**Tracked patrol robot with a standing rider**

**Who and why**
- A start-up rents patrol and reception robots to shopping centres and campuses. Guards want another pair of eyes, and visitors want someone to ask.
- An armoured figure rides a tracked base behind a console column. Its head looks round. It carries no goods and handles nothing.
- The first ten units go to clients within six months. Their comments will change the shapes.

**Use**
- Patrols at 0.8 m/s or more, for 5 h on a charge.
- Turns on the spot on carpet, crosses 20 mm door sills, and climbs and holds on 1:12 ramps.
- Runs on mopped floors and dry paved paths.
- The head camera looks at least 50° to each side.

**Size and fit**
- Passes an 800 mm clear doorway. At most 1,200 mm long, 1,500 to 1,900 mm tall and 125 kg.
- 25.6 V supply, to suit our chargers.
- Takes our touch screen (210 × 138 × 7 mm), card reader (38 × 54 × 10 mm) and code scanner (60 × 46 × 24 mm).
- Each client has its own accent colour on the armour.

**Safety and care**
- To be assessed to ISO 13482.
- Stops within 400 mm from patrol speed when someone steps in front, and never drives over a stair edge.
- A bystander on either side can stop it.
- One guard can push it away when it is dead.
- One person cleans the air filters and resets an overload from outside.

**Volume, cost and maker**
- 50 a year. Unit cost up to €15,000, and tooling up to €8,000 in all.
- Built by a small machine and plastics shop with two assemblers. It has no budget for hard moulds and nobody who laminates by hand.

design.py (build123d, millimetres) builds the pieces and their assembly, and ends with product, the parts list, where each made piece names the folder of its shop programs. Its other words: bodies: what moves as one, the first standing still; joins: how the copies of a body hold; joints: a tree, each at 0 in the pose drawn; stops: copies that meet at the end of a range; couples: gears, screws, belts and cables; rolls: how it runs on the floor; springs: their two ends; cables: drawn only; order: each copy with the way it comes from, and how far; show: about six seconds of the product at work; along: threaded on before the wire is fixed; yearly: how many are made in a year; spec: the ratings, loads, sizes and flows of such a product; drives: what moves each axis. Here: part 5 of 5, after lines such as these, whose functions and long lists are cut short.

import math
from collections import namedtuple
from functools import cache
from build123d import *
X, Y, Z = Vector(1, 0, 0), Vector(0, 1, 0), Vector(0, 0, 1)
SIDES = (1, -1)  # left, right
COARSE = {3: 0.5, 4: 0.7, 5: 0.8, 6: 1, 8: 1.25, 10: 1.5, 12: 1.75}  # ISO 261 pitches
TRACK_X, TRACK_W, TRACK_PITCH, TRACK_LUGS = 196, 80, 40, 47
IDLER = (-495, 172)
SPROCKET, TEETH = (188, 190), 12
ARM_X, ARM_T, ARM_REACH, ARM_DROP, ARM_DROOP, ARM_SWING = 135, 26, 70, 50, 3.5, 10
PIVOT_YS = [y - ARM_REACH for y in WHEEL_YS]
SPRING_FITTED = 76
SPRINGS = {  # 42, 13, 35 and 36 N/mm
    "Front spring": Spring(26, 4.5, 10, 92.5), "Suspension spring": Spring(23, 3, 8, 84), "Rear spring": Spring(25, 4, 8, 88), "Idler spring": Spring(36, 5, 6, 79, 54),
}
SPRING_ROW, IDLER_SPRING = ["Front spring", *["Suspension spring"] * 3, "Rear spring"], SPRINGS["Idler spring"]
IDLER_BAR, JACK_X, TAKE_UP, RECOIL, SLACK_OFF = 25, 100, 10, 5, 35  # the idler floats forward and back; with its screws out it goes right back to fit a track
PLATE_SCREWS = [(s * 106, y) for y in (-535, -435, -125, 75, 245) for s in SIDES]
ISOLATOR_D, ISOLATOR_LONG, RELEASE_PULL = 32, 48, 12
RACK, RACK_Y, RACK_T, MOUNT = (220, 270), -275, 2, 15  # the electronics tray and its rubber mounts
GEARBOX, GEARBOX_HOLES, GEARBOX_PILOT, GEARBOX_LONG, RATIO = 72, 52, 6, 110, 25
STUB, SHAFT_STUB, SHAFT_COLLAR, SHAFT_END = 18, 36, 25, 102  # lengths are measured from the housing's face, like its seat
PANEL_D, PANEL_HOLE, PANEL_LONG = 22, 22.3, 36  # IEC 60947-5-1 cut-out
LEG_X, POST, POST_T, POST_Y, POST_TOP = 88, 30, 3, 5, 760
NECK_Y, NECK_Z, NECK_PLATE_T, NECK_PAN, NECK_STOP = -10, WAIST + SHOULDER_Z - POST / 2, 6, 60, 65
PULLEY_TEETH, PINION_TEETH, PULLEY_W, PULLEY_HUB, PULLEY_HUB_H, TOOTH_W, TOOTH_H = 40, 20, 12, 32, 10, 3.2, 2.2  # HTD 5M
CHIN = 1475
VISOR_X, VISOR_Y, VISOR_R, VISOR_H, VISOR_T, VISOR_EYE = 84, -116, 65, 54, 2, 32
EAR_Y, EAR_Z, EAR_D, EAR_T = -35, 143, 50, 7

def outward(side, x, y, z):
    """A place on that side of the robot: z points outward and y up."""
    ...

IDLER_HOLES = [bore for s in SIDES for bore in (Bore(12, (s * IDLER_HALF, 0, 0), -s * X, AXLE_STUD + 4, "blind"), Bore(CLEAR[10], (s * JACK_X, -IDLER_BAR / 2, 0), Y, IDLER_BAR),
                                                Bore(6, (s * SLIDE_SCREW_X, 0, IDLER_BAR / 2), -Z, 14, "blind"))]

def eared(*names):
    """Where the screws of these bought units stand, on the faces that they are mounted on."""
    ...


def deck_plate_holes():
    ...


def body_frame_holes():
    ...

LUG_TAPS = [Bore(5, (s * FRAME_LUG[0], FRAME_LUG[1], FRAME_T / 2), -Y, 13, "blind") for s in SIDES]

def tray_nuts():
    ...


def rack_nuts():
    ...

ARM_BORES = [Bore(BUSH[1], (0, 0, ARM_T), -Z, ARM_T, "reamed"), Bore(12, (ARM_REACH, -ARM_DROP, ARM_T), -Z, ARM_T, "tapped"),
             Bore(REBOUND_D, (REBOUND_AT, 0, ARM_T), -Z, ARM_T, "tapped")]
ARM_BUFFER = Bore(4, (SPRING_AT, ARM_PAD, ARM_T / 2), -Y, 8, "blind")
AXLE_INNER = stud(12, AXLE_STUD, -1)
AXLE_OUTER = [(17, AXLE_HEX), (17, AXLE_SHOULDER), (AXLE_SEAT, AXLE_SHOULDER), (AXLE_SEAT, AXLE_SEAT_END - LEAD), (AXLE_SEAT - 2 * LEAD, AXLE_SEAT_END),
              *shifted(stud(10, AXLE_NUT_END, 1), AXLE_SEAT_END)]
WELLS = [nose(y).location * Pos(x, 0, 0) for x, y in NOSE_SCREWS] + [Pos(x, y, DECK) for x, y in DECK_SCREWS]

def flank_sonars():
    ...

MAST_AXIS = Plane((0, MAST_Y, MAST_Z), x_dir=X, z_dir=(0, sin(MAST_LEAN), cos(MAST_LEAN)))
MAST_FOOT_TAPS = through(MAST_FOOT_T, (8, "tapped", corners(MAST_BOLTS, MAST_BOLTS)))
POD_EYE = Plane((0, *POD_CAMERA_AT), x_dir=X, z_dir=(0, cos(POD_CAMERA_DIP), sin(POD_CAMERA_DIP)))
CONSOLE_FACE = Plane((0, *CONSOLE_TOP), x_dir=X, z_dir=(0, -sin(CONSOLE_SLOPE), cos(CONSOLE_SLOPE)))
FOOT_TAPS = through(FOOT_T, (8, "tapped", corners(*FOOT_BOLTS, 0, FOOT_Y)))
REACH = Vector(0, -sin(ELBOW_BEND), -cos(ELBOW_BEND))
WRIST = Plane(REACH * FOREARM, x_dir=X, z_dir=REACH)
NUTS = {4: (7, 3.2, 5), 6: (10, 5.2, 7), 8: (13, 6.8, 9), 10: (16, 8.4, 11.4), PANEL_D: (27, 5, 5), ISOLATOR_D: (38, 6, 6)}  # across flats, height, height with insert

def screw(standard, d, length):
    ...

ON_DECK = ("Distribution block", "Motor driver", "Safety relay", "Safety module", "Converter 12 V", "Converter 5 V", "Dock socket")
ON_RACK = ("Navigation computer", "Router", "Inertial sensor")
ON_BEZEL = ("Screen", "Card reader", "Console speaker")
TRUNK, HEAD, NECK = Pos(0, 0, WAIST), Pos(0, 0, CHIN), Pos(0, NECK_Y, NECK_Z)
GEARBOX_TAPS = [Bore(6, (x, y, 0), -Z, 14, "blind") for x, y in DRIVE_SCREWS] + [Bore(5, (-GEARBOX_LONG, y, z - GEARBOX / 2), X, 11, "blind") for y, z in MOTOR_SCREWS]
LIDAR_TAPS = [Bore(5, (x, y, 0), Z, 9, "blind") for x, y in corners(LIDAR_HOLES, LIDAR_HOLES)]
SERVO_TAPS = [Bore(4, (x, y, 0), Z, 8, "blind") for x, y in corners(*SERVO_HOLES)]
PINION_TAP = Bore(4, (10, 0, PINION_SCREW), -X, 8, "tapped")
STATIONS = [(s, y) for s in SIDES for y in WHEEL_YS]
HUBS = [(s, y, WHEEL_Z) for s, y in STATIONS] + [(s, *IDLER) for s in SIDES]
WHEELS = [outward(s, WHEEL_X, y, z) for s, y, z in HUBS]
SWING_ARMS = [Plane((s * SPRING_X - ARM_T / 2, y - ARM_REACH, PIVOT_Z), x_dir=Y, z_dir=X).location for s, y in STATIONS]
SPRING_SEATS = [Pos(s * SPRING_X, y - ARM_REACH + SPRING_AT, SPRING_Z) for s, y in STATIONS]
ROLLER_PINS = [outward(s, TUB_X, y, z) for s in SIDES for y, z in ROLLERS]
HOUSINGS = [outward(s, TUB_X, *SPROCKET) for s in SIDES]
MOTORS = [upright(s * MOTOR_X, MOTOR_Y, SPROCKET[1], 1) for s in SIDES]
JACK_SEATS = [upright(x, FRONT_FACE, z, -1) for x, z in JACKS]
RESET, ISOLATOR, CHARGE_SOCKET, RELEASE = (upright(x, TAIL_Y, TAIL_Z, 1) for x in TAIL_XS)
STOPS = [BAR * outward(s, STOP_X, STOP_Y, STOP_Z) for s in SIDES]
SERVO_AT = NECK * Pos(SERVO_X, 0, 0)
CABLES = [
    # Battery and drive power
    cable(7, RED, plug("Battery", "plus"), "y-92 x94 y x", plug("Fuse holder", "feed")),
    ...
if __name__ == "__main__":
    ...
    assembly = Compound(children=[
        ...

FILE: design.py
        *[outward(s, VISOR_X + VISOR_T + 3, EAR_Y, CHIN + EAR_Z) * screw("TAPPING", 2.9, 19) for s in SIDES],  # Ear screw
    ])


# ---------------------------------------------------------------- The product

WHITE, PINK, BLACK = "white paint", "#e0609a paint", "black paint"
STEEL, STRONG_STEEL, ALUMINIUM, SHEET_ALUMINIUM, ACETAL = "mild steel S235", "structural steel S355", "aluminium 6061-T6", "aluminium 5052-H32", "acetal (POM)"
MADE = {
    (STEEL, BLACK): ["Tub", "Front plate", "Rear plate", "Scanner shelf", "Nose skid", "Tail panel", "Tail support", "Spring rail", "Rebound block", "Mast foot", "Mast", "Mast head", "Handlebar", "Arm tube"],
    (STRONG_STEEL, BLACK): ["Pivot bar"],
    (STEEL, "zinc steel"): ["Battery strap", "Guide pin", "Hub retainer", "Arm clamp", "Hip clamp", "Neck clamp"],
    ("steel C45", "blackened steel"): ["Wheel axle", "Roller pin", "Sprocket shaft", "Sprocket hub"],
    ("spring steel", "blackened steel"): list(SPRINGS),
    (ALUMINIUM, "aluminium"): ["Deck plate", "Body frame", "Step plate", "Road wheel", "Shaft housing", "Sprocket rim", "Foot standoff", "Bar saddle", "Foot plate", "Leg post", "Hip plate", "Spine",
                               "Shoulder bar", "Shoulder plate", "Neck plate", "Neck housing", "Neck shaft", "Neck pulley", "Head hub", "Idler bar", "Spring guide"],
    (ALUMINIUM, "black anodised aluminium"): ["Swing arm"],
    (ALUMINIUM, WHITE): ["Chest ring"],
    (SHEET_ALUMINIUM, "aluminium"): ["Battery tray", "Electronics tray"],
    (ACETAL, "black plastic"): ["Hub cap", "Return roller", "Sprocket", "Jack sleeve"],
    ("ABS", BLACK): ["Base cover", "Fairing left", "Fairing right"],
    ("ABS", "black plastic"): ["Track guard"],
    ("acrylic", "#0c0d10 plastic"): ["Visor"],
    ("FR4", "green plastic"): ["Controller board"],
    ("PA12", "grey plastic"): ["Nose rest", "Deck rest", "Screw well", "Fairing former", "Idler slide"],
    ("PA12", BLACK): ["Bumper", "Sonar cup", "Pod", "Pod collar", "Console tray", "Console bezel", "Ear cap"],
    ("PA12", PINK): ["Boot", "Knee guard", "Hip guard left", "Hip guard right", "Shoulder pad left", "Shoulder pad right"],
    ("PA12", WHITE): ["Pod face", "Shin", "Thigh left", "Thigh right", "Pelvis front", "Pelvis back", "Torso front", "Torso back", "Upper arm", "Forearm", "Hand left", "Hand right",
                      "Face mask", "Nape", "Helmet"],
}
STANDARD = {
    "CLINCH M6": ["Flange nut", "Body nut"], "CLINCH M4": ["Tray nut", "Electronics nut", "Fan nut"], "STANDOFF M3x8": ["Board standoff"], "DIN6799 9": ["Roller clip"], "ISO2338 6x16": ["Stop pin"],
    "BEARING 6201": ["Wheel bearing inner", "Wheel bearing outer"], "BEARING 6204": ["Shaft bearing inner", "Shaft bearing outer"], "BEARING 6804": ["Neck bearing inner", "Neck bearing outer"],
    "ISO7089 M4": ["Head washer"], "ISO7089 M6": ["Rest washer", "Slide washer"], "ISO7089 M10": ["Roller washer", "Jack washer"], "ISO7089 M20": ["Thrust washer"], "ORING 25x1.8": ["Pivot seal"],
    "ISO7040 M10": ["Axle nut", "Roller nut", "Jack nut"], "ISO7040 M6": ["Hip nut", "Arm nut", "Neck nut"],
    "ISO4017 M8x100": ["Foot screw"], "ISO4017 M10x200": ["Jack screw"], "ISO4026 M5x6": ["Neck set screw"], "ISO4026 M4x6": ["Servo set screw"], "ISO7045 M3x6": ["Board screw"],
    "ISO4762 M3x6": ["Drop sensor screw"], "ISO4762 M3x10": ["Ring screw"], "ISO4762 M4x8": ["Tub unit screw", "Electronics screw", "Console screw"],
    "ISO4762 M4x10": ["Deck unit screw", "Dock screw"], "ISO4762 M4x12": ["Head screw", "Neck housing screw"], "ISO4762 M4x40": ["Fan screw"], "ISO4762 M5x12": ["Scanner screw"], "ISO4762 M5x16": ["Motor screw", "Bumper screw"],
    "ISO4762 M6x16": ["Deck screw"], "ISO4762 M6x20": ["Rest screw", "Spring guide screw"], "ISO4762 M6x25": ["Housing screw", "Body screw"],
    "ISO4762 M6x40": ["Arm bolt"], "ISO4762 M6x50": ["Sprocket screw", "Hip bolt", "Neck bolt"],
    "ISO4762 M8x20": ["Mast screw", "Guide screw", "Retainer screw"],
    "ISO7380 M4x12": ["Servo screw", "Guard screw"], "ISO7380 M4x20": ["Cap screw"], "ISO7380 M6x12": ["Tray screw"], "ISO7380 M6x40": ["Saddle screw"], "ISO7380 M6x16": ["End screw", "Slide screw"],
    "ISO7380 M8x35": ["Rebound screw"],
    "TAPPING 2.9x9.5": ["Pod face screw", "Bezel unit screw", "Bezel screw", "Speaker screw", "Head unit screw", "Nape screw"], "TAPPING 2.9x19": ["Ear screw"],
    "TAPPING 4.2x9.5": ["Former screw", "Leg screw", "Chest hub screw", "Wrist screw"], "TAPPING 4.2x16": ["Pod screw", "Torso screw", "Pad screw"],
    "TAPPING 4.2x25": ["Pelvis screw"], "TAPPING 4.2x50": ["Shoulder screw"],
}
GEARBOX_NAME = f"right-angle planetary gearbox {RATIO}:1, 60 mm motor flange, hollow output {STUB} mm, 30 N m, 60 N m peak"
MOTOR_NAME = "brushless servo motor 24 V 400 W 3000 rpm, 60 mm frame, with 2 N m spring brake, its hand release by cable, and 1024-line encoder"
SERVO_NAME = "geared bus servo 12 V, 1.2 N m, 2.4 N m at stall, 30 rpm, with absolute encoder and a supply plug of its own"
STOP_NAME = "emergency stop button 22 mm, 40 mm head, two break contacts"
RESET_NAME = "push button 22 mm, one make contact"
RELEASE_NAME = "key-locked pull knob 22 mm, with two Bowden cables and two break contacts"
BOUGHT = {  # piece: what is bought, finish, grams
    "Track": (f"endless corded rubber track {TRACK_W} x {TRACK_PITCH} x {TRACK_LUGS}", "black rubber", 2600),
    "Gearbox": (GEARBOX_NAME, "aluminium", 1900), "Gearbox input": (GEARBOX_NAME, "steel", 200), "Gearbox output": (GEARBOX_NAME, "steel", 400),
    "Motor": (MOTOR_NAME, BLACK, 1000), "Motor rotor": (MOTOR_NAME, "steel", 400), "Motor brake": (MOTOR_NAME, "steel", 400), "Motor encoder": (MOTOR_NAME, "black plastic", 80),
    "Shaft seal": ("radial shaft seal DIN 3760 25 x 40 x 7, NBR", "black rubber", 11), "Seal ring": ("inner ring LR 20 x 25 x 12.5, hardened and ground", "steel", 17),
    "Journal ring": ("inner ring IR 20 x 25 x 26.5, hardened and ground", "steel", 36),
    "Gearbox key": ("parallel key DIN 6885 A 6 x 6 x 25", "steel", 7), "Motor key": ("parallel key DIN 6885 A 5 x 5 x 20", "steel", 4), "Hub key": ("parallel key DIN 6885 A 6 x 6 x 32", "steel", 9),
    "Arm bush": ("wrapped bronze bush ISO 3547 25 x 28 x 20, greased", "bronze", 21), "Rebound sleeve": ("polyurethane sleeve 8 x 14 x 9, 90 Shore A", "black rubber", 1),
    "End washer": ("fender washer 6.4 x 35 x 2", "zinc steel", 15),
    "Buffer": ("rubber buffer 15 x 8 with M4 stud", "black rubber", 4), "Rubber mount": ("rubber mount 15 x 15, M4 stud and bush", "black rubber", 7),
    "Grommet": ("rubber grommet for a 30 mm hole", "black rubber", 3), "Nose grommet": ("rubber grommet for a 26 mm hole", "black rubber", 3), "Well cap": ("rubber plug for a 20 mm hole", "black rubber", 2),
    "Mast grommet": ("rubber grommet for a 24 mm hole", "black rubber", 3), "Pod grommet": ("rubber grommet for a 16 mm hole", "black rubber", 1),
    "Nose edge": ("self-adhesive safety edge 14 x 8, 440 long", "black rubber", 50), "Tail edge": ("self-adhesive safety edge 14 x 8, 264 long", "black rubber", 30),
    "Visor window": ("coated glass window 32 x 2", "#1d2a4a plastic", 4), "Neck liner": ("nylon tube 12 x 1", "white plastic", 4), "Grip": ("rubber handlebar grip 25 x 150", "black rubber", 90),
    "Battery": ("LiFePO4 battery 25.6 V 40 Ah with 100 A protection board, fused charge input, thermistor and two sunk handles", "#27457a plastic", 10000),
    "Fuse holder": ("fuse holder with 80 A fuse", "black plastic", 50), "Contactor": ("DC contactor 80 A with mirror contact, coil 24 V 3 W", "black plastic", 250),
    "Precharge resistor": ("wire-wound resistor 22 ohm in an aluminium case", "aluminium", 15), "Fan filter": ("filter frame with clip-on grid and washable mat, 60 mm", "black plastic", 10),

    "Reset switch": (RESET_NAME, "black plastic", 20), "Reset button": (RESET_NAME, "#2456a8 plastic", 3), "Brake release": (RELEASE_NAME, "black plastic", 40), "Release knob": (RELEASE_NAME, "black plastic", 30),
    "Isolator": ("battery isolator switch with 60 A circuit breaker, for a 32 mm hole", "#c0281e plastic", 130), "Isolator nut": ("panel nut M32 x 1.5", "black plastic", 6), "Charge socket": ("charge socket 29.2 V 20 A with two pilot break contacts, 22 mm", "black plastic", 35),
    "Stop switch": (STOP_NAME, "#e6c21e plastic", 35), "Stop button": (STOP_NAME, "#c0281e plastic", 15), "Panel nut": ("panel nut M22 x 1", "black plastic", 3),
    "Distribution block": ("distribution block 32 V 100 A with self-resetting fuses", "black plastic", 130), "Motor driver": ("brushless servo driver 24 V, 22 A, 45 A peak, CAN, with a separate supply input for logic and encoder", "black anodised aluminium", 350),
    "Safety relay": ("configurable safety relay 24 V 4 W, with five two-channel inputs, monitored reset and four outputs, one delayed", "#e6c21e plastic", 200),
    "Safety module": ("speed and direction monitor for that safety relay, 24 V 2 W, with inputs for two encoders, a scanner and four tested sensors", "#e6c21e plastic", 80),
    "Dock socket": ("blind-mate drawer connector, floating socket, 60 poles 10 A", "grey plastic", 85), "Dock plug": ("blind-mate drawer connector, plug, 60 poles 10 A", "grey plastic", 85),
    "Converter 12 V": ("DC-DC converter 24 V to 12 V 10 A", "aluminium", 170), "Converter 5 V": ("DC-DC converter 24 V to 5 V 5 A", "aluminium", 130),
    "Navigation computer": ("fanless navigation computer 12 V 20 W", "black anodised aluminium", 620), "Router": ("WLAN and mobile data router 5 V 4 W", "grey plastic", 90),
    "Inertial sensor": ("inertial sensor, USB 5 V 0.3 W", "#c0281e plastic", 15), "Laser scanner": ("safety laser scanner 24 V 4 W, IEC 61496 type 3, 80 ms, with switched fields and Ethernet", "black plastic", 600),
    "Drop sensor": ("infrared drop sensor 24 V 0.5 W, looking out at 45 degrees, with a taught range window and a test input", "black plastic", 10), "Sonar": ("ultrasonic sensor 20 mm, RS-485, 5 V 0.1 W", "black plastic", 12),
    "Fan": ("fan 60 x 25, 24 V 2 W", "black plastic", 60), "Display computer": ("display computer with amplifier 12 V 6 W", "black anodised aluminium", 110),
    "Screen": ("touch screen 9 inch, 12 V 4 W", "#101216 plastic", 320), "Card reader": ("contactless card reader, USB 5 V 0.5 W", "black plastic", 25),
    "Console speaker": ("loudspeaker 4 ohm 5 W", "black plastic", 60), "Back speaker": ("loudspeaker 4 ohm 5 W, 56 mm", "black plastic", 80),
    "Code scanner": ("code scanner module, USB 5 V 1.2 W", "#77737f plastic", 70), "Chest hub": ("USB hub with servo data port and amplifier, 12 V 3 W", "black plastic", 110),
    "Chest camera": ("wide-angle colour and time-of-flight depth camera, USB 5 V 3 W", "black plastic", 120), "Head camera": ("camera module 1080p, USB 5 V 1 W", "black plastic", 25),
    "Pod camera": ("time-of-flight depth camera module, 100 x 60 degrees, USB 5 V 1.5 W", "black plastic", 10),
    "Microphone board": ("microphone array 5 V 0.2 W", "black plastic", 10), "Neck servo": (SERVO_NAME, "black plastic", 140), "Servo shaft": (SERVO_NAME, "steel", 19),
    "Servo pulley": (f"toothed pulley HTD 5M, {PINION_TEETH} teeth, bore 8", "aluminium", 26), "Neck belt": ("toothed belt HTD 300-5M-9", "black rubber", 10),
}


def thread(d, start, end, male=True, pitch=None):
    return {"male": male, "d": d, "pitch": pitch or COARSE[d], "from": list(start), "to": list(end)}


def tapped(bores):
    return [thread(b.d, b.at, Vector(b.at) + b.along * b.depth, male=False) for b in bores if b.kind in ("tapped", "blind")]


def stud_thread(profile):
    return thread(profile[2][0], (0, 0, profile[2][1]), (0, 0, profile[-1][1]))


PANEL_THREAD = [thread(PANEL_D, (0, 0, 0), (0, 0, -12), pitch=1)]
THREADS = {
    "Wheel axle": [stud_thread(AXLE_INNER), stud_thread(AXLE_OUTER[5:])], "Swing arm": tapped([*ARM_BORES, ARM_BUFFER]), "Idler bar": tapped(IDLER_HOLES),
    "Deck plate": tapped(deck_plate_holes()), "Body frame": tapped(body_frame_holes() + LUG_TAPS), "Foot plate": tapped(FOOT_TAPS), "Mast foot": tapped(MAST_FOOT_TAPS),
    "Gearbox": tapped(GEARBOX_TAPS), "Laser scanner": tapped(LIDAR_TAPS), "Neck servo": tapped(SERVO_TAPS), "Servo pulley": tapped([PINION_TAP]),
    "Buffer": [thread(4, (0, 0, 0), (0, 0, -7))], "Rubber mount": [thread(4, (0, 0, 0), (0, 0, -6)), thread(4, (0, 0, MOUNT), (0, 0, MOUNT - 7), male=False)],
    "Isolator": [thread(ISOLATOR_D, (0, 0, 0), (0, 0, -12), pitch=1.5)], "Isolator nut": [thread(ISOLATOR_D, (0, 0, 0), (0, 0, NUTS[ISOLATOR_D][1]), male=False, pitch=1.5)],
    "Charge socket": PANEL_THREAD, "Stop switch": PANEL_THREAD, "Reset switch": PANEL_THREAD, "Brake release": PANEL_THREAD,
    "Panel nut": [thread(PANEL_D, (0, 0, 0), (0, 0, NUTS[PANEL_D][1]), male=False, pitch=1)],
}
PIECES = {name: {"folder": name.lower().replace(" ", "_"), "material": material, "finish": finish} for (material, finish), names in MADE.items() for name in names}
PIECES |= {name: {"bought": standard} for standard, names in STANDARD.items() for name in names}
PIECES |= {name: {"bought": what, "finish": finish, "grams": grams, **({"material": "rubber"} if finish == "black rubber" else {})} for name, (what, finish, grams) in BOUGHT.items()}
for name, threads in THREADS.items():
    PIECES[name]["threads"] = threads


def nth(k, *names):
    """The copies that belong to the k-th of several like groups. A name may come with its count in one group."""
    counted = [name if isinstance(name, tuple) else (name, 1) for name in names]
    return [f"{name}-{count * (k - 1) + n + 1}" for name, count in counted for n in range(count)]


def first(*names):
    return nth(1, *names)


def pairs(how, *names):
    """Joins each of the later copies to the first."""
    return [[name, names[0], how] for name in names[1:]]


HANDS, STOP_JOINTS = {1: "left", 2: "right"}, {1: "left stop", 2: "right stop"}
STATION_NUMBERS, WHEEL_NUMBERS, ROLLER_NUMBERS = (range(1, len(places) + 1) for places in (STATIONS, HUBS, ROLLER_PINS))
WHEEL_JOINTS = {k: f"road wheel {k}" if k in STATION_NUMBERS else f"{HANDS[k - len(STATIONS)]} idler" for k in WHEEL_NUMBERS}
WHEEL_SIDES = {k: 1 if HUBS[k - 1][0] > 0 else 2 for k in WHEEL_NUMBERS}
SPRING_COPIES = [f"{name}-{(2 * SPRING_ROW)[:k].count(name)}" for k, name in enumerate(2 * SPRING_ROW, 1)]
BODIES = {
    "frame": ["Tub-1"],
    **{f"swing arm {k}": nth(k, "Swing arm", "Arm bush", ("Pivot seal", 2), "Buffer", "Rebound screw", "Rebound sleeve", "Wheel axle", ("Wheel bearing inner", 2), "Axle nut") for k in STATION_NUMBERS},
    "tensioner": first("Idler bar") + [copy for k in HANDS for copy in nth(k, "Idler slide", "Slide washer", "Slide screw", "Jack nut", "Jack screw", "Jack washer", "Jack sleeve")
                                       + nth(len(STATIONS) + k, "Wheel axle", ("Wheel bearing inner", 2), "Axle nut")],
    **{WHEEL_JOINTS[k]: nth(k, "Road wheel", ("Wheel bearing outer", 2), "Hub cap", ("Cap screw", 3)) for k in WHEEL_NUMBERS},
    **{f"return roller {k}": nth(k, "Return roller") for k in ROLLER_NUMBERS},
    **{f"{hand} sprocket": nth(k, "Sprocket shaft", ("Shaft bearing inner", 2), "Seal ring", "Gearbox key", "Hub key", "Sprocket hub", "Sprocket", ("Sprocket rim", 2), ("Sprocket screw", 4),
                               "Hub retainer", "Retainer screw", "Gearbox output") for k, hand in HANDS.items()},
    **{f"{hand} rotor": nth(k, "Motor rotor", "Motor key", "Gearbox input") for k, hand in HANDS.items()},
    "head": first("Neck shaft", "Neck liner", ("Neck bearing inner", 2), "Neck pulley", "Stop pin", ("Neck set screw", 2), "Head hub", "Face mask", ("Head washer", 4), ("Head screw", 4), "Microphone board", "Head camera",
                  ("Head unit screw", 4), "Nape", ("Nape screw", 2), "Helmet", "Visor", "Visor window", ("Ear cap", 2), ("Ear screw", 2)),
    "neck servo": first("Servo shaft", "Servo pulley", "Servo set screw"),
    **{name: nth(k, "Stop button") for k, name in STOP_JOINTS.items()},
    "reset": first("Reset button"),
    "brake release": first("Release knob"),
}
JOINS = [
    *pairs("weld", *first("Tub", "Front plate", "Rear plate", ("Pivot bar", 5), ("Spring rail", 2), ("Rebound block", len(STATIONS)), ("Tail support", 2))), *pairs("weld", *first("Mast", "Mast foot", "Mast head")),
    *pairs("weld", *first("Front plate", "Scanner shelf", "Nose skid")), *pairs("weld", *first("Rear plate", "Tail panel")),
    *pairs("weld", *first("Spine", "Hip plate", "Shoulder bar")), *pairs("weld", *first("Shoulder bar", ("Shoulder plate", 2))),
    # Self-clinching nuts and standoffs hold by metal that flows into their grooves
    *pairs("press", *first("Tub", ("Flange nut", len(PLATE_SCREWS)))), *pairs("press", *first("Battery tray", ("Tray nut", len(tray_nuts())))),
    *pairs("press", *first("Electronics tray", ("Electronics nut", len(rack_nuts())), ("Board standoff", 4))),
    *pairs("press", *first("Handlebar", ("Grip", 2))), *pairs("press", *first("Deck plate", ("Body nut", 4))), *pairs("press", *first("Rear plate", ("Fan nut", 8))),
    *pairs("press", *first("Base cover", ("Well cap", 4))),
    *pairs("press", *first("Neck shaft", ("Neck bearing inner", 2))), *pairs("press", *first("Neck pulley", "Stop pin")),
    *(join for k in STATION_NUMBERS for join in (*pairs("press", *nth(k, "Swing arm", "Arm bush")), *pairs("press", *nth(k, "Rebound screw", "Rebound sleeve")))),
    *([f"Journal ring-{k}", f"Pivot bar-{(k - 1) % len(PIVOT_YS) + 1}", "press"] for k in STATION_NUMBERS),
    *(join for k in WHEEL_NUMBERS for join in pairs("press", *nth(k, "Road wheel", ("Wheel bearing outer", 2)))),
    *(join for k in HANDS for join in (*pairs("weld", *nth(k, "Foot plate", "Leg post")), *pairs("press", *nth(k, "Sprocket shaft", ("Shaft bearing inner", 2), "Seal ring")),
                                       *pairs("press", *nth(k, "Shaft housing", "Shaft seal")))),
    *pairs("glue", *first("Fairing former", "Fairing left", "Fairing right")), *pairs("glue", *first("Fairing left", "Fairing right")),
    *pairs("glue", *first("Base cover", "Step plate", ("Sonar cup", 4), "Nose edge")), *([f"Sonar-{k + 2}", f"Sonar cup-{k}", "glue"] for k in range(1, 5)),
    *pairs("glue", *first("Step plate", ("Foot standoff", 8), ("Screw well", 2))), *pairs("glue", *first("Front plate", ("Sonar", 2))),
    *pairs("glue", "Bumper-1", "Tail edge-1", *nth(4, ("Sonar", 2))), *pairs("glue", *first("Neck shaft", "Neck liner")), *pairs("glue", *first("Pod", "Pod camera")),
    *pairs("glue", *first("Visor", "Visor window")),
    # Thread locker on what turns or swings
    *(join for k in STATION_NUMBERS for join in (*pairs("glue", *nth(k, "Swing arm", "Wheel axle", "Rebound screw")), [f"End screw-{k}", f"Pivot bar-{(k - 1) % len(PIVOT_YS) + 1}", "glue"],
                                                 *pairs("glue", *nth(k, "Spring guide", "Spring guide screw")))),
    *pairs("glue", "Idler bar-1", *nth(6, ("Wheel axle", 2)), *first(("Slide screw", 2))), *(join for k in WHEEL_NUMBERS for join in pairs("glue", *nth(k, "Road wheel", ("Cap screw", 3)))),
    *(join for k in HANDS for join in (*pairs("glue", *nth(k, "Sprocket shaft", "Retainer screw")), *pairs("glue", f"Sprocket rim-{2 * k - 1}", *nth(k, ("Sprocket screw", 4))))),
    ["Neck set screw-1", "Neck pulley-1", "glue"], ["Neck set screw-2", "Head hub-1", "glue"], ["Servo set screw-1", "Servo pulley-1", "glue"],
    *pairs("clamp", *first("Mast", "Pod", "Pod collar")), *pairs("clamp", *first("Handlebar", ("Bar saddle", 2))),
]


def hinge(name, at, axis=X, on="frame", **more):
    return {"name": name, "type": "hinge", "on": on, "moves": name, "at": list(at), "axis": list(axis), **more}


JOINTS = [
    *(hinge(f"{hand} sprocket", HOUSINGS[k - 1].position) for k, hand in HANDS.items()), *(hinge(f"{hand} rotor", MOTORS[k - 1].position, Y) for k, hand in HANDS.items()),
    hinge("head", NECK.position, Z, range=[-NECK_PAN, NECK_PAN]), hinge("neck servo", SERVO_AT.position, Z),
    *(hinge(f"swing arm {k}", SWING_ARMS[k - 1].position, range=[-ARM_DROOP, ARM_SWING]) for k in STATION_NUMBERS),
    hinge("tensioner", (0, *IDLER), Y, type="slide", range=[-TAKE_UP, RECOIL]),
    *(hinge(WHEEL_JOINTS[k], WHEELS[k - 1].position, on=f"swing arm {k}" if k in STATION_NUMBERS else "tensioner") for k in WHEEL_NUMBERS),
    *(hinge(f"return roller {k}", ROLLER_PINS[k - 1].position) for k in ROLLER_NUMBERS),
    *(hinge(name, STOPS[k - 1].position, -SIDES[k - 1] * X, type="slide", range=[0, 3], holds_by=nth(k, "Stop switch", "Stop button")) for k, name in STOP_JOINTS.items()),
    hinge("reset", RESET.position, -Y, type="slide", range=[0, 3], holds_by=first("Reset switch", "Reset button")),
    hinge("brake release", RELEASE.position, Y, type="slide", range=[0, RELEASE_PULL], holds_by=first("Brake release", "Release knob")),
]


def on_track(joint, wheel, side):
    return {"follows": joint, "drive": f"{HANDS[side]} sprocket", "between": [wheel, f"Sprocket-{side}"], "belt": f"Track-{side}"}


COUPLES = [
    *({"follows": f"{hand} rotor", "drive": f"{hand} sprocket", "ratio": RATIO * SIDES[k - 1], "between": nth(k, "Gearbox input", "Gearbox output"), "unit": True} for k, hand in HANDS.items()),
    *(on_track(WHEEL_JOINTS[k], f"Road wheel-{k}", WHEEL_SIDES[k]) for k in WHEEL_NUMBERS), *(on_track(f"return roller {k}", f"Return roller-{k}", (k + 1) // 2) for k in ROLLER_NUMBERS),
    {"follows": "neck servo", "drive": "head", "between": first("Servo pulley", "Neck pulley"), "belt": "Neck belt-1"},
]


def put(copies, way=Z, travel=40):
    return {"put": copies, "from": list(way), "travel": travel}


def bring(copies, *moves):
    """The moves lead from their place outward."""
    return {"put": copies, "path": [list(move) for move in moves]}


def group(name, start, *steps):
    return {"group": name, "steps": [{"put": start}, *steps]}


def wheel_steps(k):
    out, bearings = X * HUBS[k - 1][0], ("Wheel bearing inner", "Wheel bearing outer")
    return [put(nth(k, "Wheel axle"), out), group(f"wheel {k}", nth(k, "Road wheel"), put(nth(2 * k - 1, *bearings), out, 50), put(nth(2 * k, *bearings), out)),
            put([f"@wheel {k}"], out, 80), put(nth(k, "Axle nut"), out), put(nth(k, "Hub cap"), out), put(nth(k, ("Cap screw", 3)), out)]


def station_steps(k):
    """The arm goes on hanging low, and is levered up against its spring until the rebound screw and its sleeve go in over their block."""
    out, swing = X * STATIONS[k - 1][0], {"at": list(SWING_ARMS[k - 1].position), "axis": list(X), "angle": -25}
    return [put(nth(k, "Thrust washer"), out), put(nth(k, "Journal ring"), out), put(nth(k, "Spring guide"), -Z), put(nth(k, "Spring guide screw"), Z, 110), put([SPRING_COPIES[k - 1]], -Z, 90),
            group(f"arm {k}", nth(k, "Swing arm"), put(nth(k, "Arm bush"), X), put(nth(2 * k - 1, "Pivot seal"), X), put(nth(2 * k, "Pivot seal"), -X), put(nth(k, "Buffer"))),
            put([f"@arm {k}"], out) | {"turn": swing}, put(nth(k, "End washer"), out), put(nth(k, "End screw"), out),
            bring(nth(k, "Rebound sleeve"), Z * 35, out * 60), put(nth(k, "Rebound screw"), out)]


def slide_steps(k):
    out = X * SIDES[k - 1]
    return [group(f"{HANDS[k]} slide", nth(k, "Idler slide"), bring(nth(k, "Jack nut"), -Y * 18, out * -50)), bring([f"@{HANDS[k]} slide"], out * -10, Z * 10, out * -30, Z * 120)]


def roller_steps(k):
    out = X * SIDES[(k - 1) // 2]
    return [put(nth(k, "Roller pin"), out), *(bring(nth(k, name), out * -50, Z * 100) for name in ("Roller washer", "Roller nut")),
            put(nth(k, "Return roller"), out, 70), put(nth(k, "Roller clip"), -out.cross(Z), 20)]


def drive_steps(k):
    out, hand, bearings = X * SIDES[k - 1], HANDS[k], ("Shaft bearing inner", "Shaft bearing outer")
    return [
        group(f"{hand} gearmotor", nth(k, "Motor", "Motor rotor", "Motor brake", "Motor encoder"), put(nth(k, "Motor key"), -X), put(nth(k, "Gearbox", "Gearbox input", "Gearbox output"), Y),
              put(nth(k, ("Motor screw", 4)), -Y, 160)),
        bring([f"@{hand} gearmotor"], out * -38, Z * 130),
        group(f"{hand} shaft", nth(k, "Sprocket shaft"), put(nth(2 * k - 1, *bearings), -out, 60), put(nth(2 * k, *bearings), out, 60), put(nth(k, "Seal ring"), out, 60),
              put(nth(k, "Shaft housing"), out, 110), put(nth(k, "Shaft seal"), out, 60), put(nth(k, "Gearbox key", "Hub key"), Y * SIDES[k - 1])),
        put([f"@{hand} shaft"], out, 80), put(nth(k, ("Housing screw", 4)), out, 100),
        group(f"{hand} drive wheel", nth(k, "Sprocket hub"), put(nth(k, "Sprocket"), -out), put(nth(2 * k - 1, "Sprocket rim"), -out), put(nth(2 * k, "Sprocket rim"), out),
              put(nth(k, ("Sprocket screw", 4)), out, 60)),
        put([f"@{hand} drive wheel"], out, 70), put(nth(k, "Hub retainer"), out), put(nth(k, "Retainer screw"), out),
    ]


def leg_steps(k):
    sleeves = (*nth(k, "Boot", "Shin", "Knee guard"), f"Thigh {HANDS[k]}-1", f"Hip guard {HANDS[k]}-1")
    return [group(f"{HANDS[k]} post", nth(k, "Foot plate"), put(nth(k, "Leg post"))), put([f"@{HANDS[k]} post"]), put(nth(k, ("Foot screw", 4)), -Z, 110),
            *(put([sleeve], Z, POST_TOP + 10) for sleeve in sleeves), put(nth(k, ("Leg screw", 3)), Y, 80)]


def arm_steps(k):
    out, hand = X * SIDES[k - 1], HANDS[k]
    return [group(f"{hand} arm", nth(k, "Arm tube"), put(nth(k, "Upper arm"), Z, 270), put(nth(k, "Forearm"), REACH, 230), put([f"Hand {hand}-1"], REACH), put(nth(k, ("Wrist screw", 2)), -WRIST.y_dir)),
            put([f"@{hand} arm"], out, 130), put(nth(k, "Arm clamp"), out), put(nth(k, ("Arm bolt", 2)), out, 50),
            bring(nth(k, ("Arm nut", 2)), out * -15, -Y * 130), put([f"Shoulder pad {hand}-1"], out, 160), put(nth(k, ("Pad screw", 2)), Y)]


def way_of(place):
    return Plane(place).z_dir


NECK_BEARING, FACE_WAY = ("Neck bearing inner", "Neck bearing outer"), CONSOLE_FACE.z_dir
BODY_STEPS = [
    put(first("Dock plug", ("Nose rest", 2), ("Deck rest", 4))), put(first(("Dock screw", 2), ("Rest washer", 6)), Z, 100), put(first(("Rest screw", 6)), Z, 100),
    put(first(("Track guard", 2)), Z, 100), put(first(("Guard screw", 8)), Z, 100),
    group("tail", first("Bumper"), put(nth(4, ("Sonar", 2)) + first("Tail edge"), Y)),
    group("cover", first("Base cover"), put(first("Step plate"), -Z, 260), put(first(("Foot standoff", 8), ("Screw well", 2)), -Z, 260), put(first("Nose edge"), -Y),
          *(put([f"Sonar cup-{k + 1}"], way_of(p)) for k, p in enumerate(flank_sonars()))),
    put(["@cover"], Z, 260), put(["@tail"], Y, 100), put(first(("Bumper screw", 2)), Y, 80),
    *(put([f"Sonar-{k + 3}"], way_of(p)) for k, p in enumerate(flank_sonars())), *(step for k in HANDS for step in leg_steps(k)),
    group("neck", first("Neck shaft"), put(first("Neck liner"), Z, 120), put(nth(1, *NECK_BEARING), -Z, 50), put(nth(2, *NECK_BEARING), Z, 50), put(first("Neck housing"), Z, 80), put(first("Neck plate"), -Z), put(first(("Neck housing screw", 3)), Z, 80),
          put(first("Neck servo", "Servo shaft")), put(first(("Servo screw", 2)), -Z), put(first("Servo pulley"), -Z), put(first("Servo set screw"), X),
          put(first("Neck pulley"), -Z), put(first("Stop pin"), -Z), put(first("Head hub")), put(first(("Neck set screw", 2)), -X),
          {"put": first("Neck belt"), "in_place": "wound"},  # endless: slipped over both pulleys before the servo is drawn out
          put(nth(2, ("Servo screw", 2)), -Z)),
    group("skeleton", first("Spine"), put(first("Hip plate"), -Y), put(first("Shoulder bar")), put(first("Shoulder plate"), X), put(nth(2, "Shoulder plate"), -X),
          put(["@neck"], -Y, 110), put(first("Neck clamp")), put(first(("Neck bolt", 2)), Z, 60), put(first(("Neck nut", 2)), -Z), put(first("Chest hub"), -Y), put(first(("Chest hub screw", 2)), -Y)),
    put(["@skeleton"], Y, 130), put(first(("Hip clamp", 2)), -Y), put(first(("Hip bolt", 4)), -Y, 100), put(first(("Hip nut", 4)), Y, 80),
    put(first("Pelvis front"), -Y, 130), put(first("Pelvis back"), Y, 100), put(first(("Pelvis screw", 2)), Y, 100),
    group("chest", first("Torso front"), put(first("Chest ring"), -Y), put(first("Chest camera"), Y, 180), put(first(("Ring screw", 3)), Y, 180)),
    group("back", first("Torso back"), put(first("Back speaker"), -Y, 150), put(first(("Speaker screw", 2)), -Y, 150)),
    put(["@chest"], -Y, 150), put(["@back"], Y, 150), put(first(("Shoulder screw", 2), ("Torso screw", 2)), Y, 160),
    group("face", first("Face mask"), bring(first("Microphone board"), Y * 30, Z * 140), put(first("Head camera"), Y, 170), put(first(("Head unit screw", 4)), Y, 170),
          put(first("Nape"), Y, 110), put(first(("Nape screw", 2)), Y, 90)),
    put(["@face"]), put(first(("Head washer", 4)), Z, 170), put(first(("Head screw", 4)), Z, 170), put(first("Helmet"), Z, 70), put(first("Visor"), -Y, 130), put(first("Visor window"), -Y),
    *(put(nth(k, name), X * SIDES[k - 1]) for k in HANDS for name in ("Ear cap", "Ear screw")),
    group("mast", first("Mast"), put(first("Mast foot"), -Z), put(first("Mast head")), put(first("Mast grommet"), MAST_AXIS.y_dir), put(first("Pod grommet"), -MAST_AXIS.y_dir)),
    put(["@mast"], Z, 100), put(first(("Mast screw", 4)), -Z),
    put(first("Fairing former"), -Y, 200), put(first("Former screw"), -MAST_AXIS.y_dir), *(bring([f"Fairing {hand}-1"], X * 30 * SIDES[k - 1], Z * 5, X * 90 * SIDES[k - 1]) for k, hand in HANDS.items()),
    group("scanner", first("Pod"), put(first("Pod camera"), -POD_EYE.z_dir), put(first("Code scanner"), -Y, 60), put(first("Pod face"), -Y), put(first(("Pod face screw", 2)), Y, 100)),
    put(["@scanner"], -Y, 120), put(first("Pod collar"), Y, 100), put(first(("Pod screw", 2)), Y, 100),
    group("bar", first("Handlebar"), put(first("Grip"), X, 160), put(nth(2, "Grip"), -X, 160)), put(["@bar"]), put(first(("Bar saddle", 2))), put(first(("Saddle screw", 4)), Z, 50),
    group("console", first("Console tray"), *(put(nth(k, "Stop switch", "Stop button"), X * SIDES[k - 1], 50) for k in HANDS),
          *(bring(nth(k + 3, "Panel nut"), X * -50 * SIDES[k - 1], FACE_WAY * 100) for k in HANDS)),
    put(["@console"], Z, 60), put(first("Display computer"), Z, 150), put(first(("Console screw", 6)), Z, 150),
    group("bezel", first("Console bezel"), put(first(*ON_BEZEL), -FACE_WAY), put(first(("Bezel unit screw", 8)), -FACE_WAY)), put(["@bezel"], FACE_WAY), put(first(("Bezel screw", 4)), -FACE_WAY),
    *(step for k in HANDS for step in arm_steps(k)),
]
ORDER = [
    {"put": first("Tub")}, put(first(("Flange nut", len(PLATE_SCREWS))), -Z, 10), put(first(("Pivot bar", 5)), X, 320), put(first("Spring rail"), X), put(nth(2, "Spring rail"), -X),
    *(put(nth(k, ("Rebound block", len(PIVOT_YS))), X * SIDES[k - 1], 50) for k in HANDS), group("rear wall", first("Rear plate"), put(first(("Fan nut", 8)), -Y)),
    put(first("Front plate"), -Y), put(["@rear wall"], Y), put(first("Scanner shelf", "Nose skid"), -Y), put(first("Tail panel"), Y), put(first(("Tail support", 2)), -Z),
    bring(first(("Grommet", 4)), Y * 20, Z * 140), put(first("Nose grommet", ("Sonar", 2)), -Y),
    put(first("Isolator", "Charge socket"), Y, 60), put(first("Reset switch", "Reset button"), Y, 60), put(first("Brake release", "Release knob"), Y, 60),
    bring(first("Isolator nut", ("Panel nut", 3)), -Y * 50, Z * 140),
    bring(first("Laser scanner"), -Z * 4.5, -Y * 100), put(first(("Scanner screw", 4)), Z, 120),
    *(step for k, way in ((1, -Y), (2, Y)) for step in (put(nth(k, ("Drop sensor", 2)), way), put(nth(k, ("Drop sensor screw", 4)), way))),
    put(first(("Fan", 2)), Y, 100), put(first(("Fan filter", 2)), Y, 80), put(first(("Fan screw", 8)), Y, 110),
    *(step for k in STATION_NUMBERS for step in station_steps(k)),
    group("tray", first("Battery tray"), put(first(("Tray nut", len(tray_nuts()))), -Z)), bring(["@tray"], Z * 2, Y * 30, Z * 160), put(first(("Tray screw", 6)), Z, 160),
    *(step for k in HANDS for step in slide_steps(k)), put(first("Idler bar"), X, 340), put(first(("Slide washer", 2)), Z, 110), put(first(("Slide screw", 2)), Z, 110),
    put(first(("Idler spring", 2)), -Y, 90), put(first(("Jack sleeve", 2)), -Y, 110), put(first(("Jack washer", 2)), -Y), put(first(("Jack screw", 2)), -Y, 230),
    *(step for k in ROLLER_NUMBERS for step in roller_steps(k)), *(step for k in HANDS for step in drive_steps(k)),
    *(step for k in WHEEL_NUMBERS for step in wheel_steps(k)),
    {"put": first(("Track", 2)), "in_place": "wound"},  # endless: worked over the wheels from the side with the idler slack, then tensioned
    group("deck", first("Deck plate"), put(first(("Body nut", 4)), -Z), put(first(("Guide pin", 2))), put(first(("Guide screw", 2)), -Z)),  # the pins are set with the body frame as their gauge
    put(["@deck"]), put(first(("Deck screw", len(PLATE_SCREWS)))),
    put(first("Battery", "Fuse holder", ("Contactor", 2), "Precharge resistor"), Z, 160), put(first("Battery strap"), Z, 160), put(first(("Tub unit screw", len(tray_nuts()))), Z, 160),
    put(first("Distribution block", ("Motor driver", 2), "Safety relay", "Safety module", "Converter 12 V", "Converter 5 V", "Dock socket", ("Rubber mount", 4))),
    put(first(("Deck unit screw", len(eared(*ON_DECK)))), Z, 60),
    group("electronics", first("Electronics tray"), put(first(("Electronics nut", len(rack_nuts())), ("Board standoff", 4)), -Z), put(first("Controller board", *ON_RACK)), put(first(("Board screw", 4)))),
    put(["@electronics"], Z, 60), put(first(("Electronics screw", len(rack_nuts()) + 4)), Z, 60),
    group("body", first("Body frame"), *BODY_STEPS), put(["@body"], Z, 260), put(first(("Body screw", 4)), Z, 120), *(put(nth(k, "Well cap"), way_of(p)) for k, p in enumerate(WELLS, 1)),
]
SPROCKET_DRIVE = {"rated": 27, "peak": 50, "speed": 720, "brake": True}


def driven(turns):
    """Both sprockets after so many turns, and how far the tracks have carried the robot."""
    return {"left sprocket": 360 * turns, "right sprocket": 360 * turns, "roll": TEETH * TRACK_PITCH * turns}


product = {
    "name": "Tracked patrol robot with a standing rider",
    "yearly": 50,
    "pieces": PIECES,
    "bodies": BODIES,
    "joins": JOINS,
    "joints": JOINTS,
    "couples": COUPLES,
    "stops": [{"joint": f"swing arm {k}", "at": ARM_SWING, "between": nth(k, "Buffer", "Spring guide")} for k in STATION_NUMBERS]
    + [{"joint": f"swing arm {k}", "at": -ARM_DROOP, "between": nth(k, "Rebound sleeve", "Rebound block")} for k in STATION_NUMBERS]
    + [{"joint": "tensioner", "at": -TAKE_UP, "between": first("Idler slide", "Tub")}, {"joint": "tensioner", "at": RECOIL, "between": first("Jack sleeve", "Front plate")}],
    "springs": [{"copy": SPRING_COPIES[k - 1], "from": [f"swing arm {k}", list(seat.position)], "to": ["frame", list(seat.position + Z * SPRING_FITTED)]} for k, seat in enumerate(SPRING_SEATS, 1)]
    + [{"copy": f"Idler spring-{k}", "from": ["frame", list(seat.position)], "to": ["tensioner", list(seat.position - Y * IDLER_SPRING.fitted)]} for k, seat in enumerate(JACK_SEATS, 1)],
    "drives": [*({"joint": f"{hand} sprocket", "by": nth(k, "Motor", "Motor rotor"), **SPROCKET_DRIVE} for k, hand in HANDS.items()),
               {"joint": "head", "by": first("Neck servo", "Servo shaft"), "rated": 2, "peak": 4, "speed": 60}],
    "rolls": {"along": [0, -1, 0], "wheels": []},
    "cables": CABLES,
    "order": ORDER,
    "show": [
        {"move": {**driven(1), "head": NECK_PAN}, "seconds": 1.6},
        {"move": {"head": -NECK_PAN}, "seconds": 2.2},
        {"move": {**driven(1.5), "head": 0}, "seconds": 1.2},
        {"move": driven(1.3), "seconds": 1.6},
    ],
    "spec": {"grams": 100000, "size": [1050, 700, 1700], "volts": 25.6, "run_hours": 5},
}
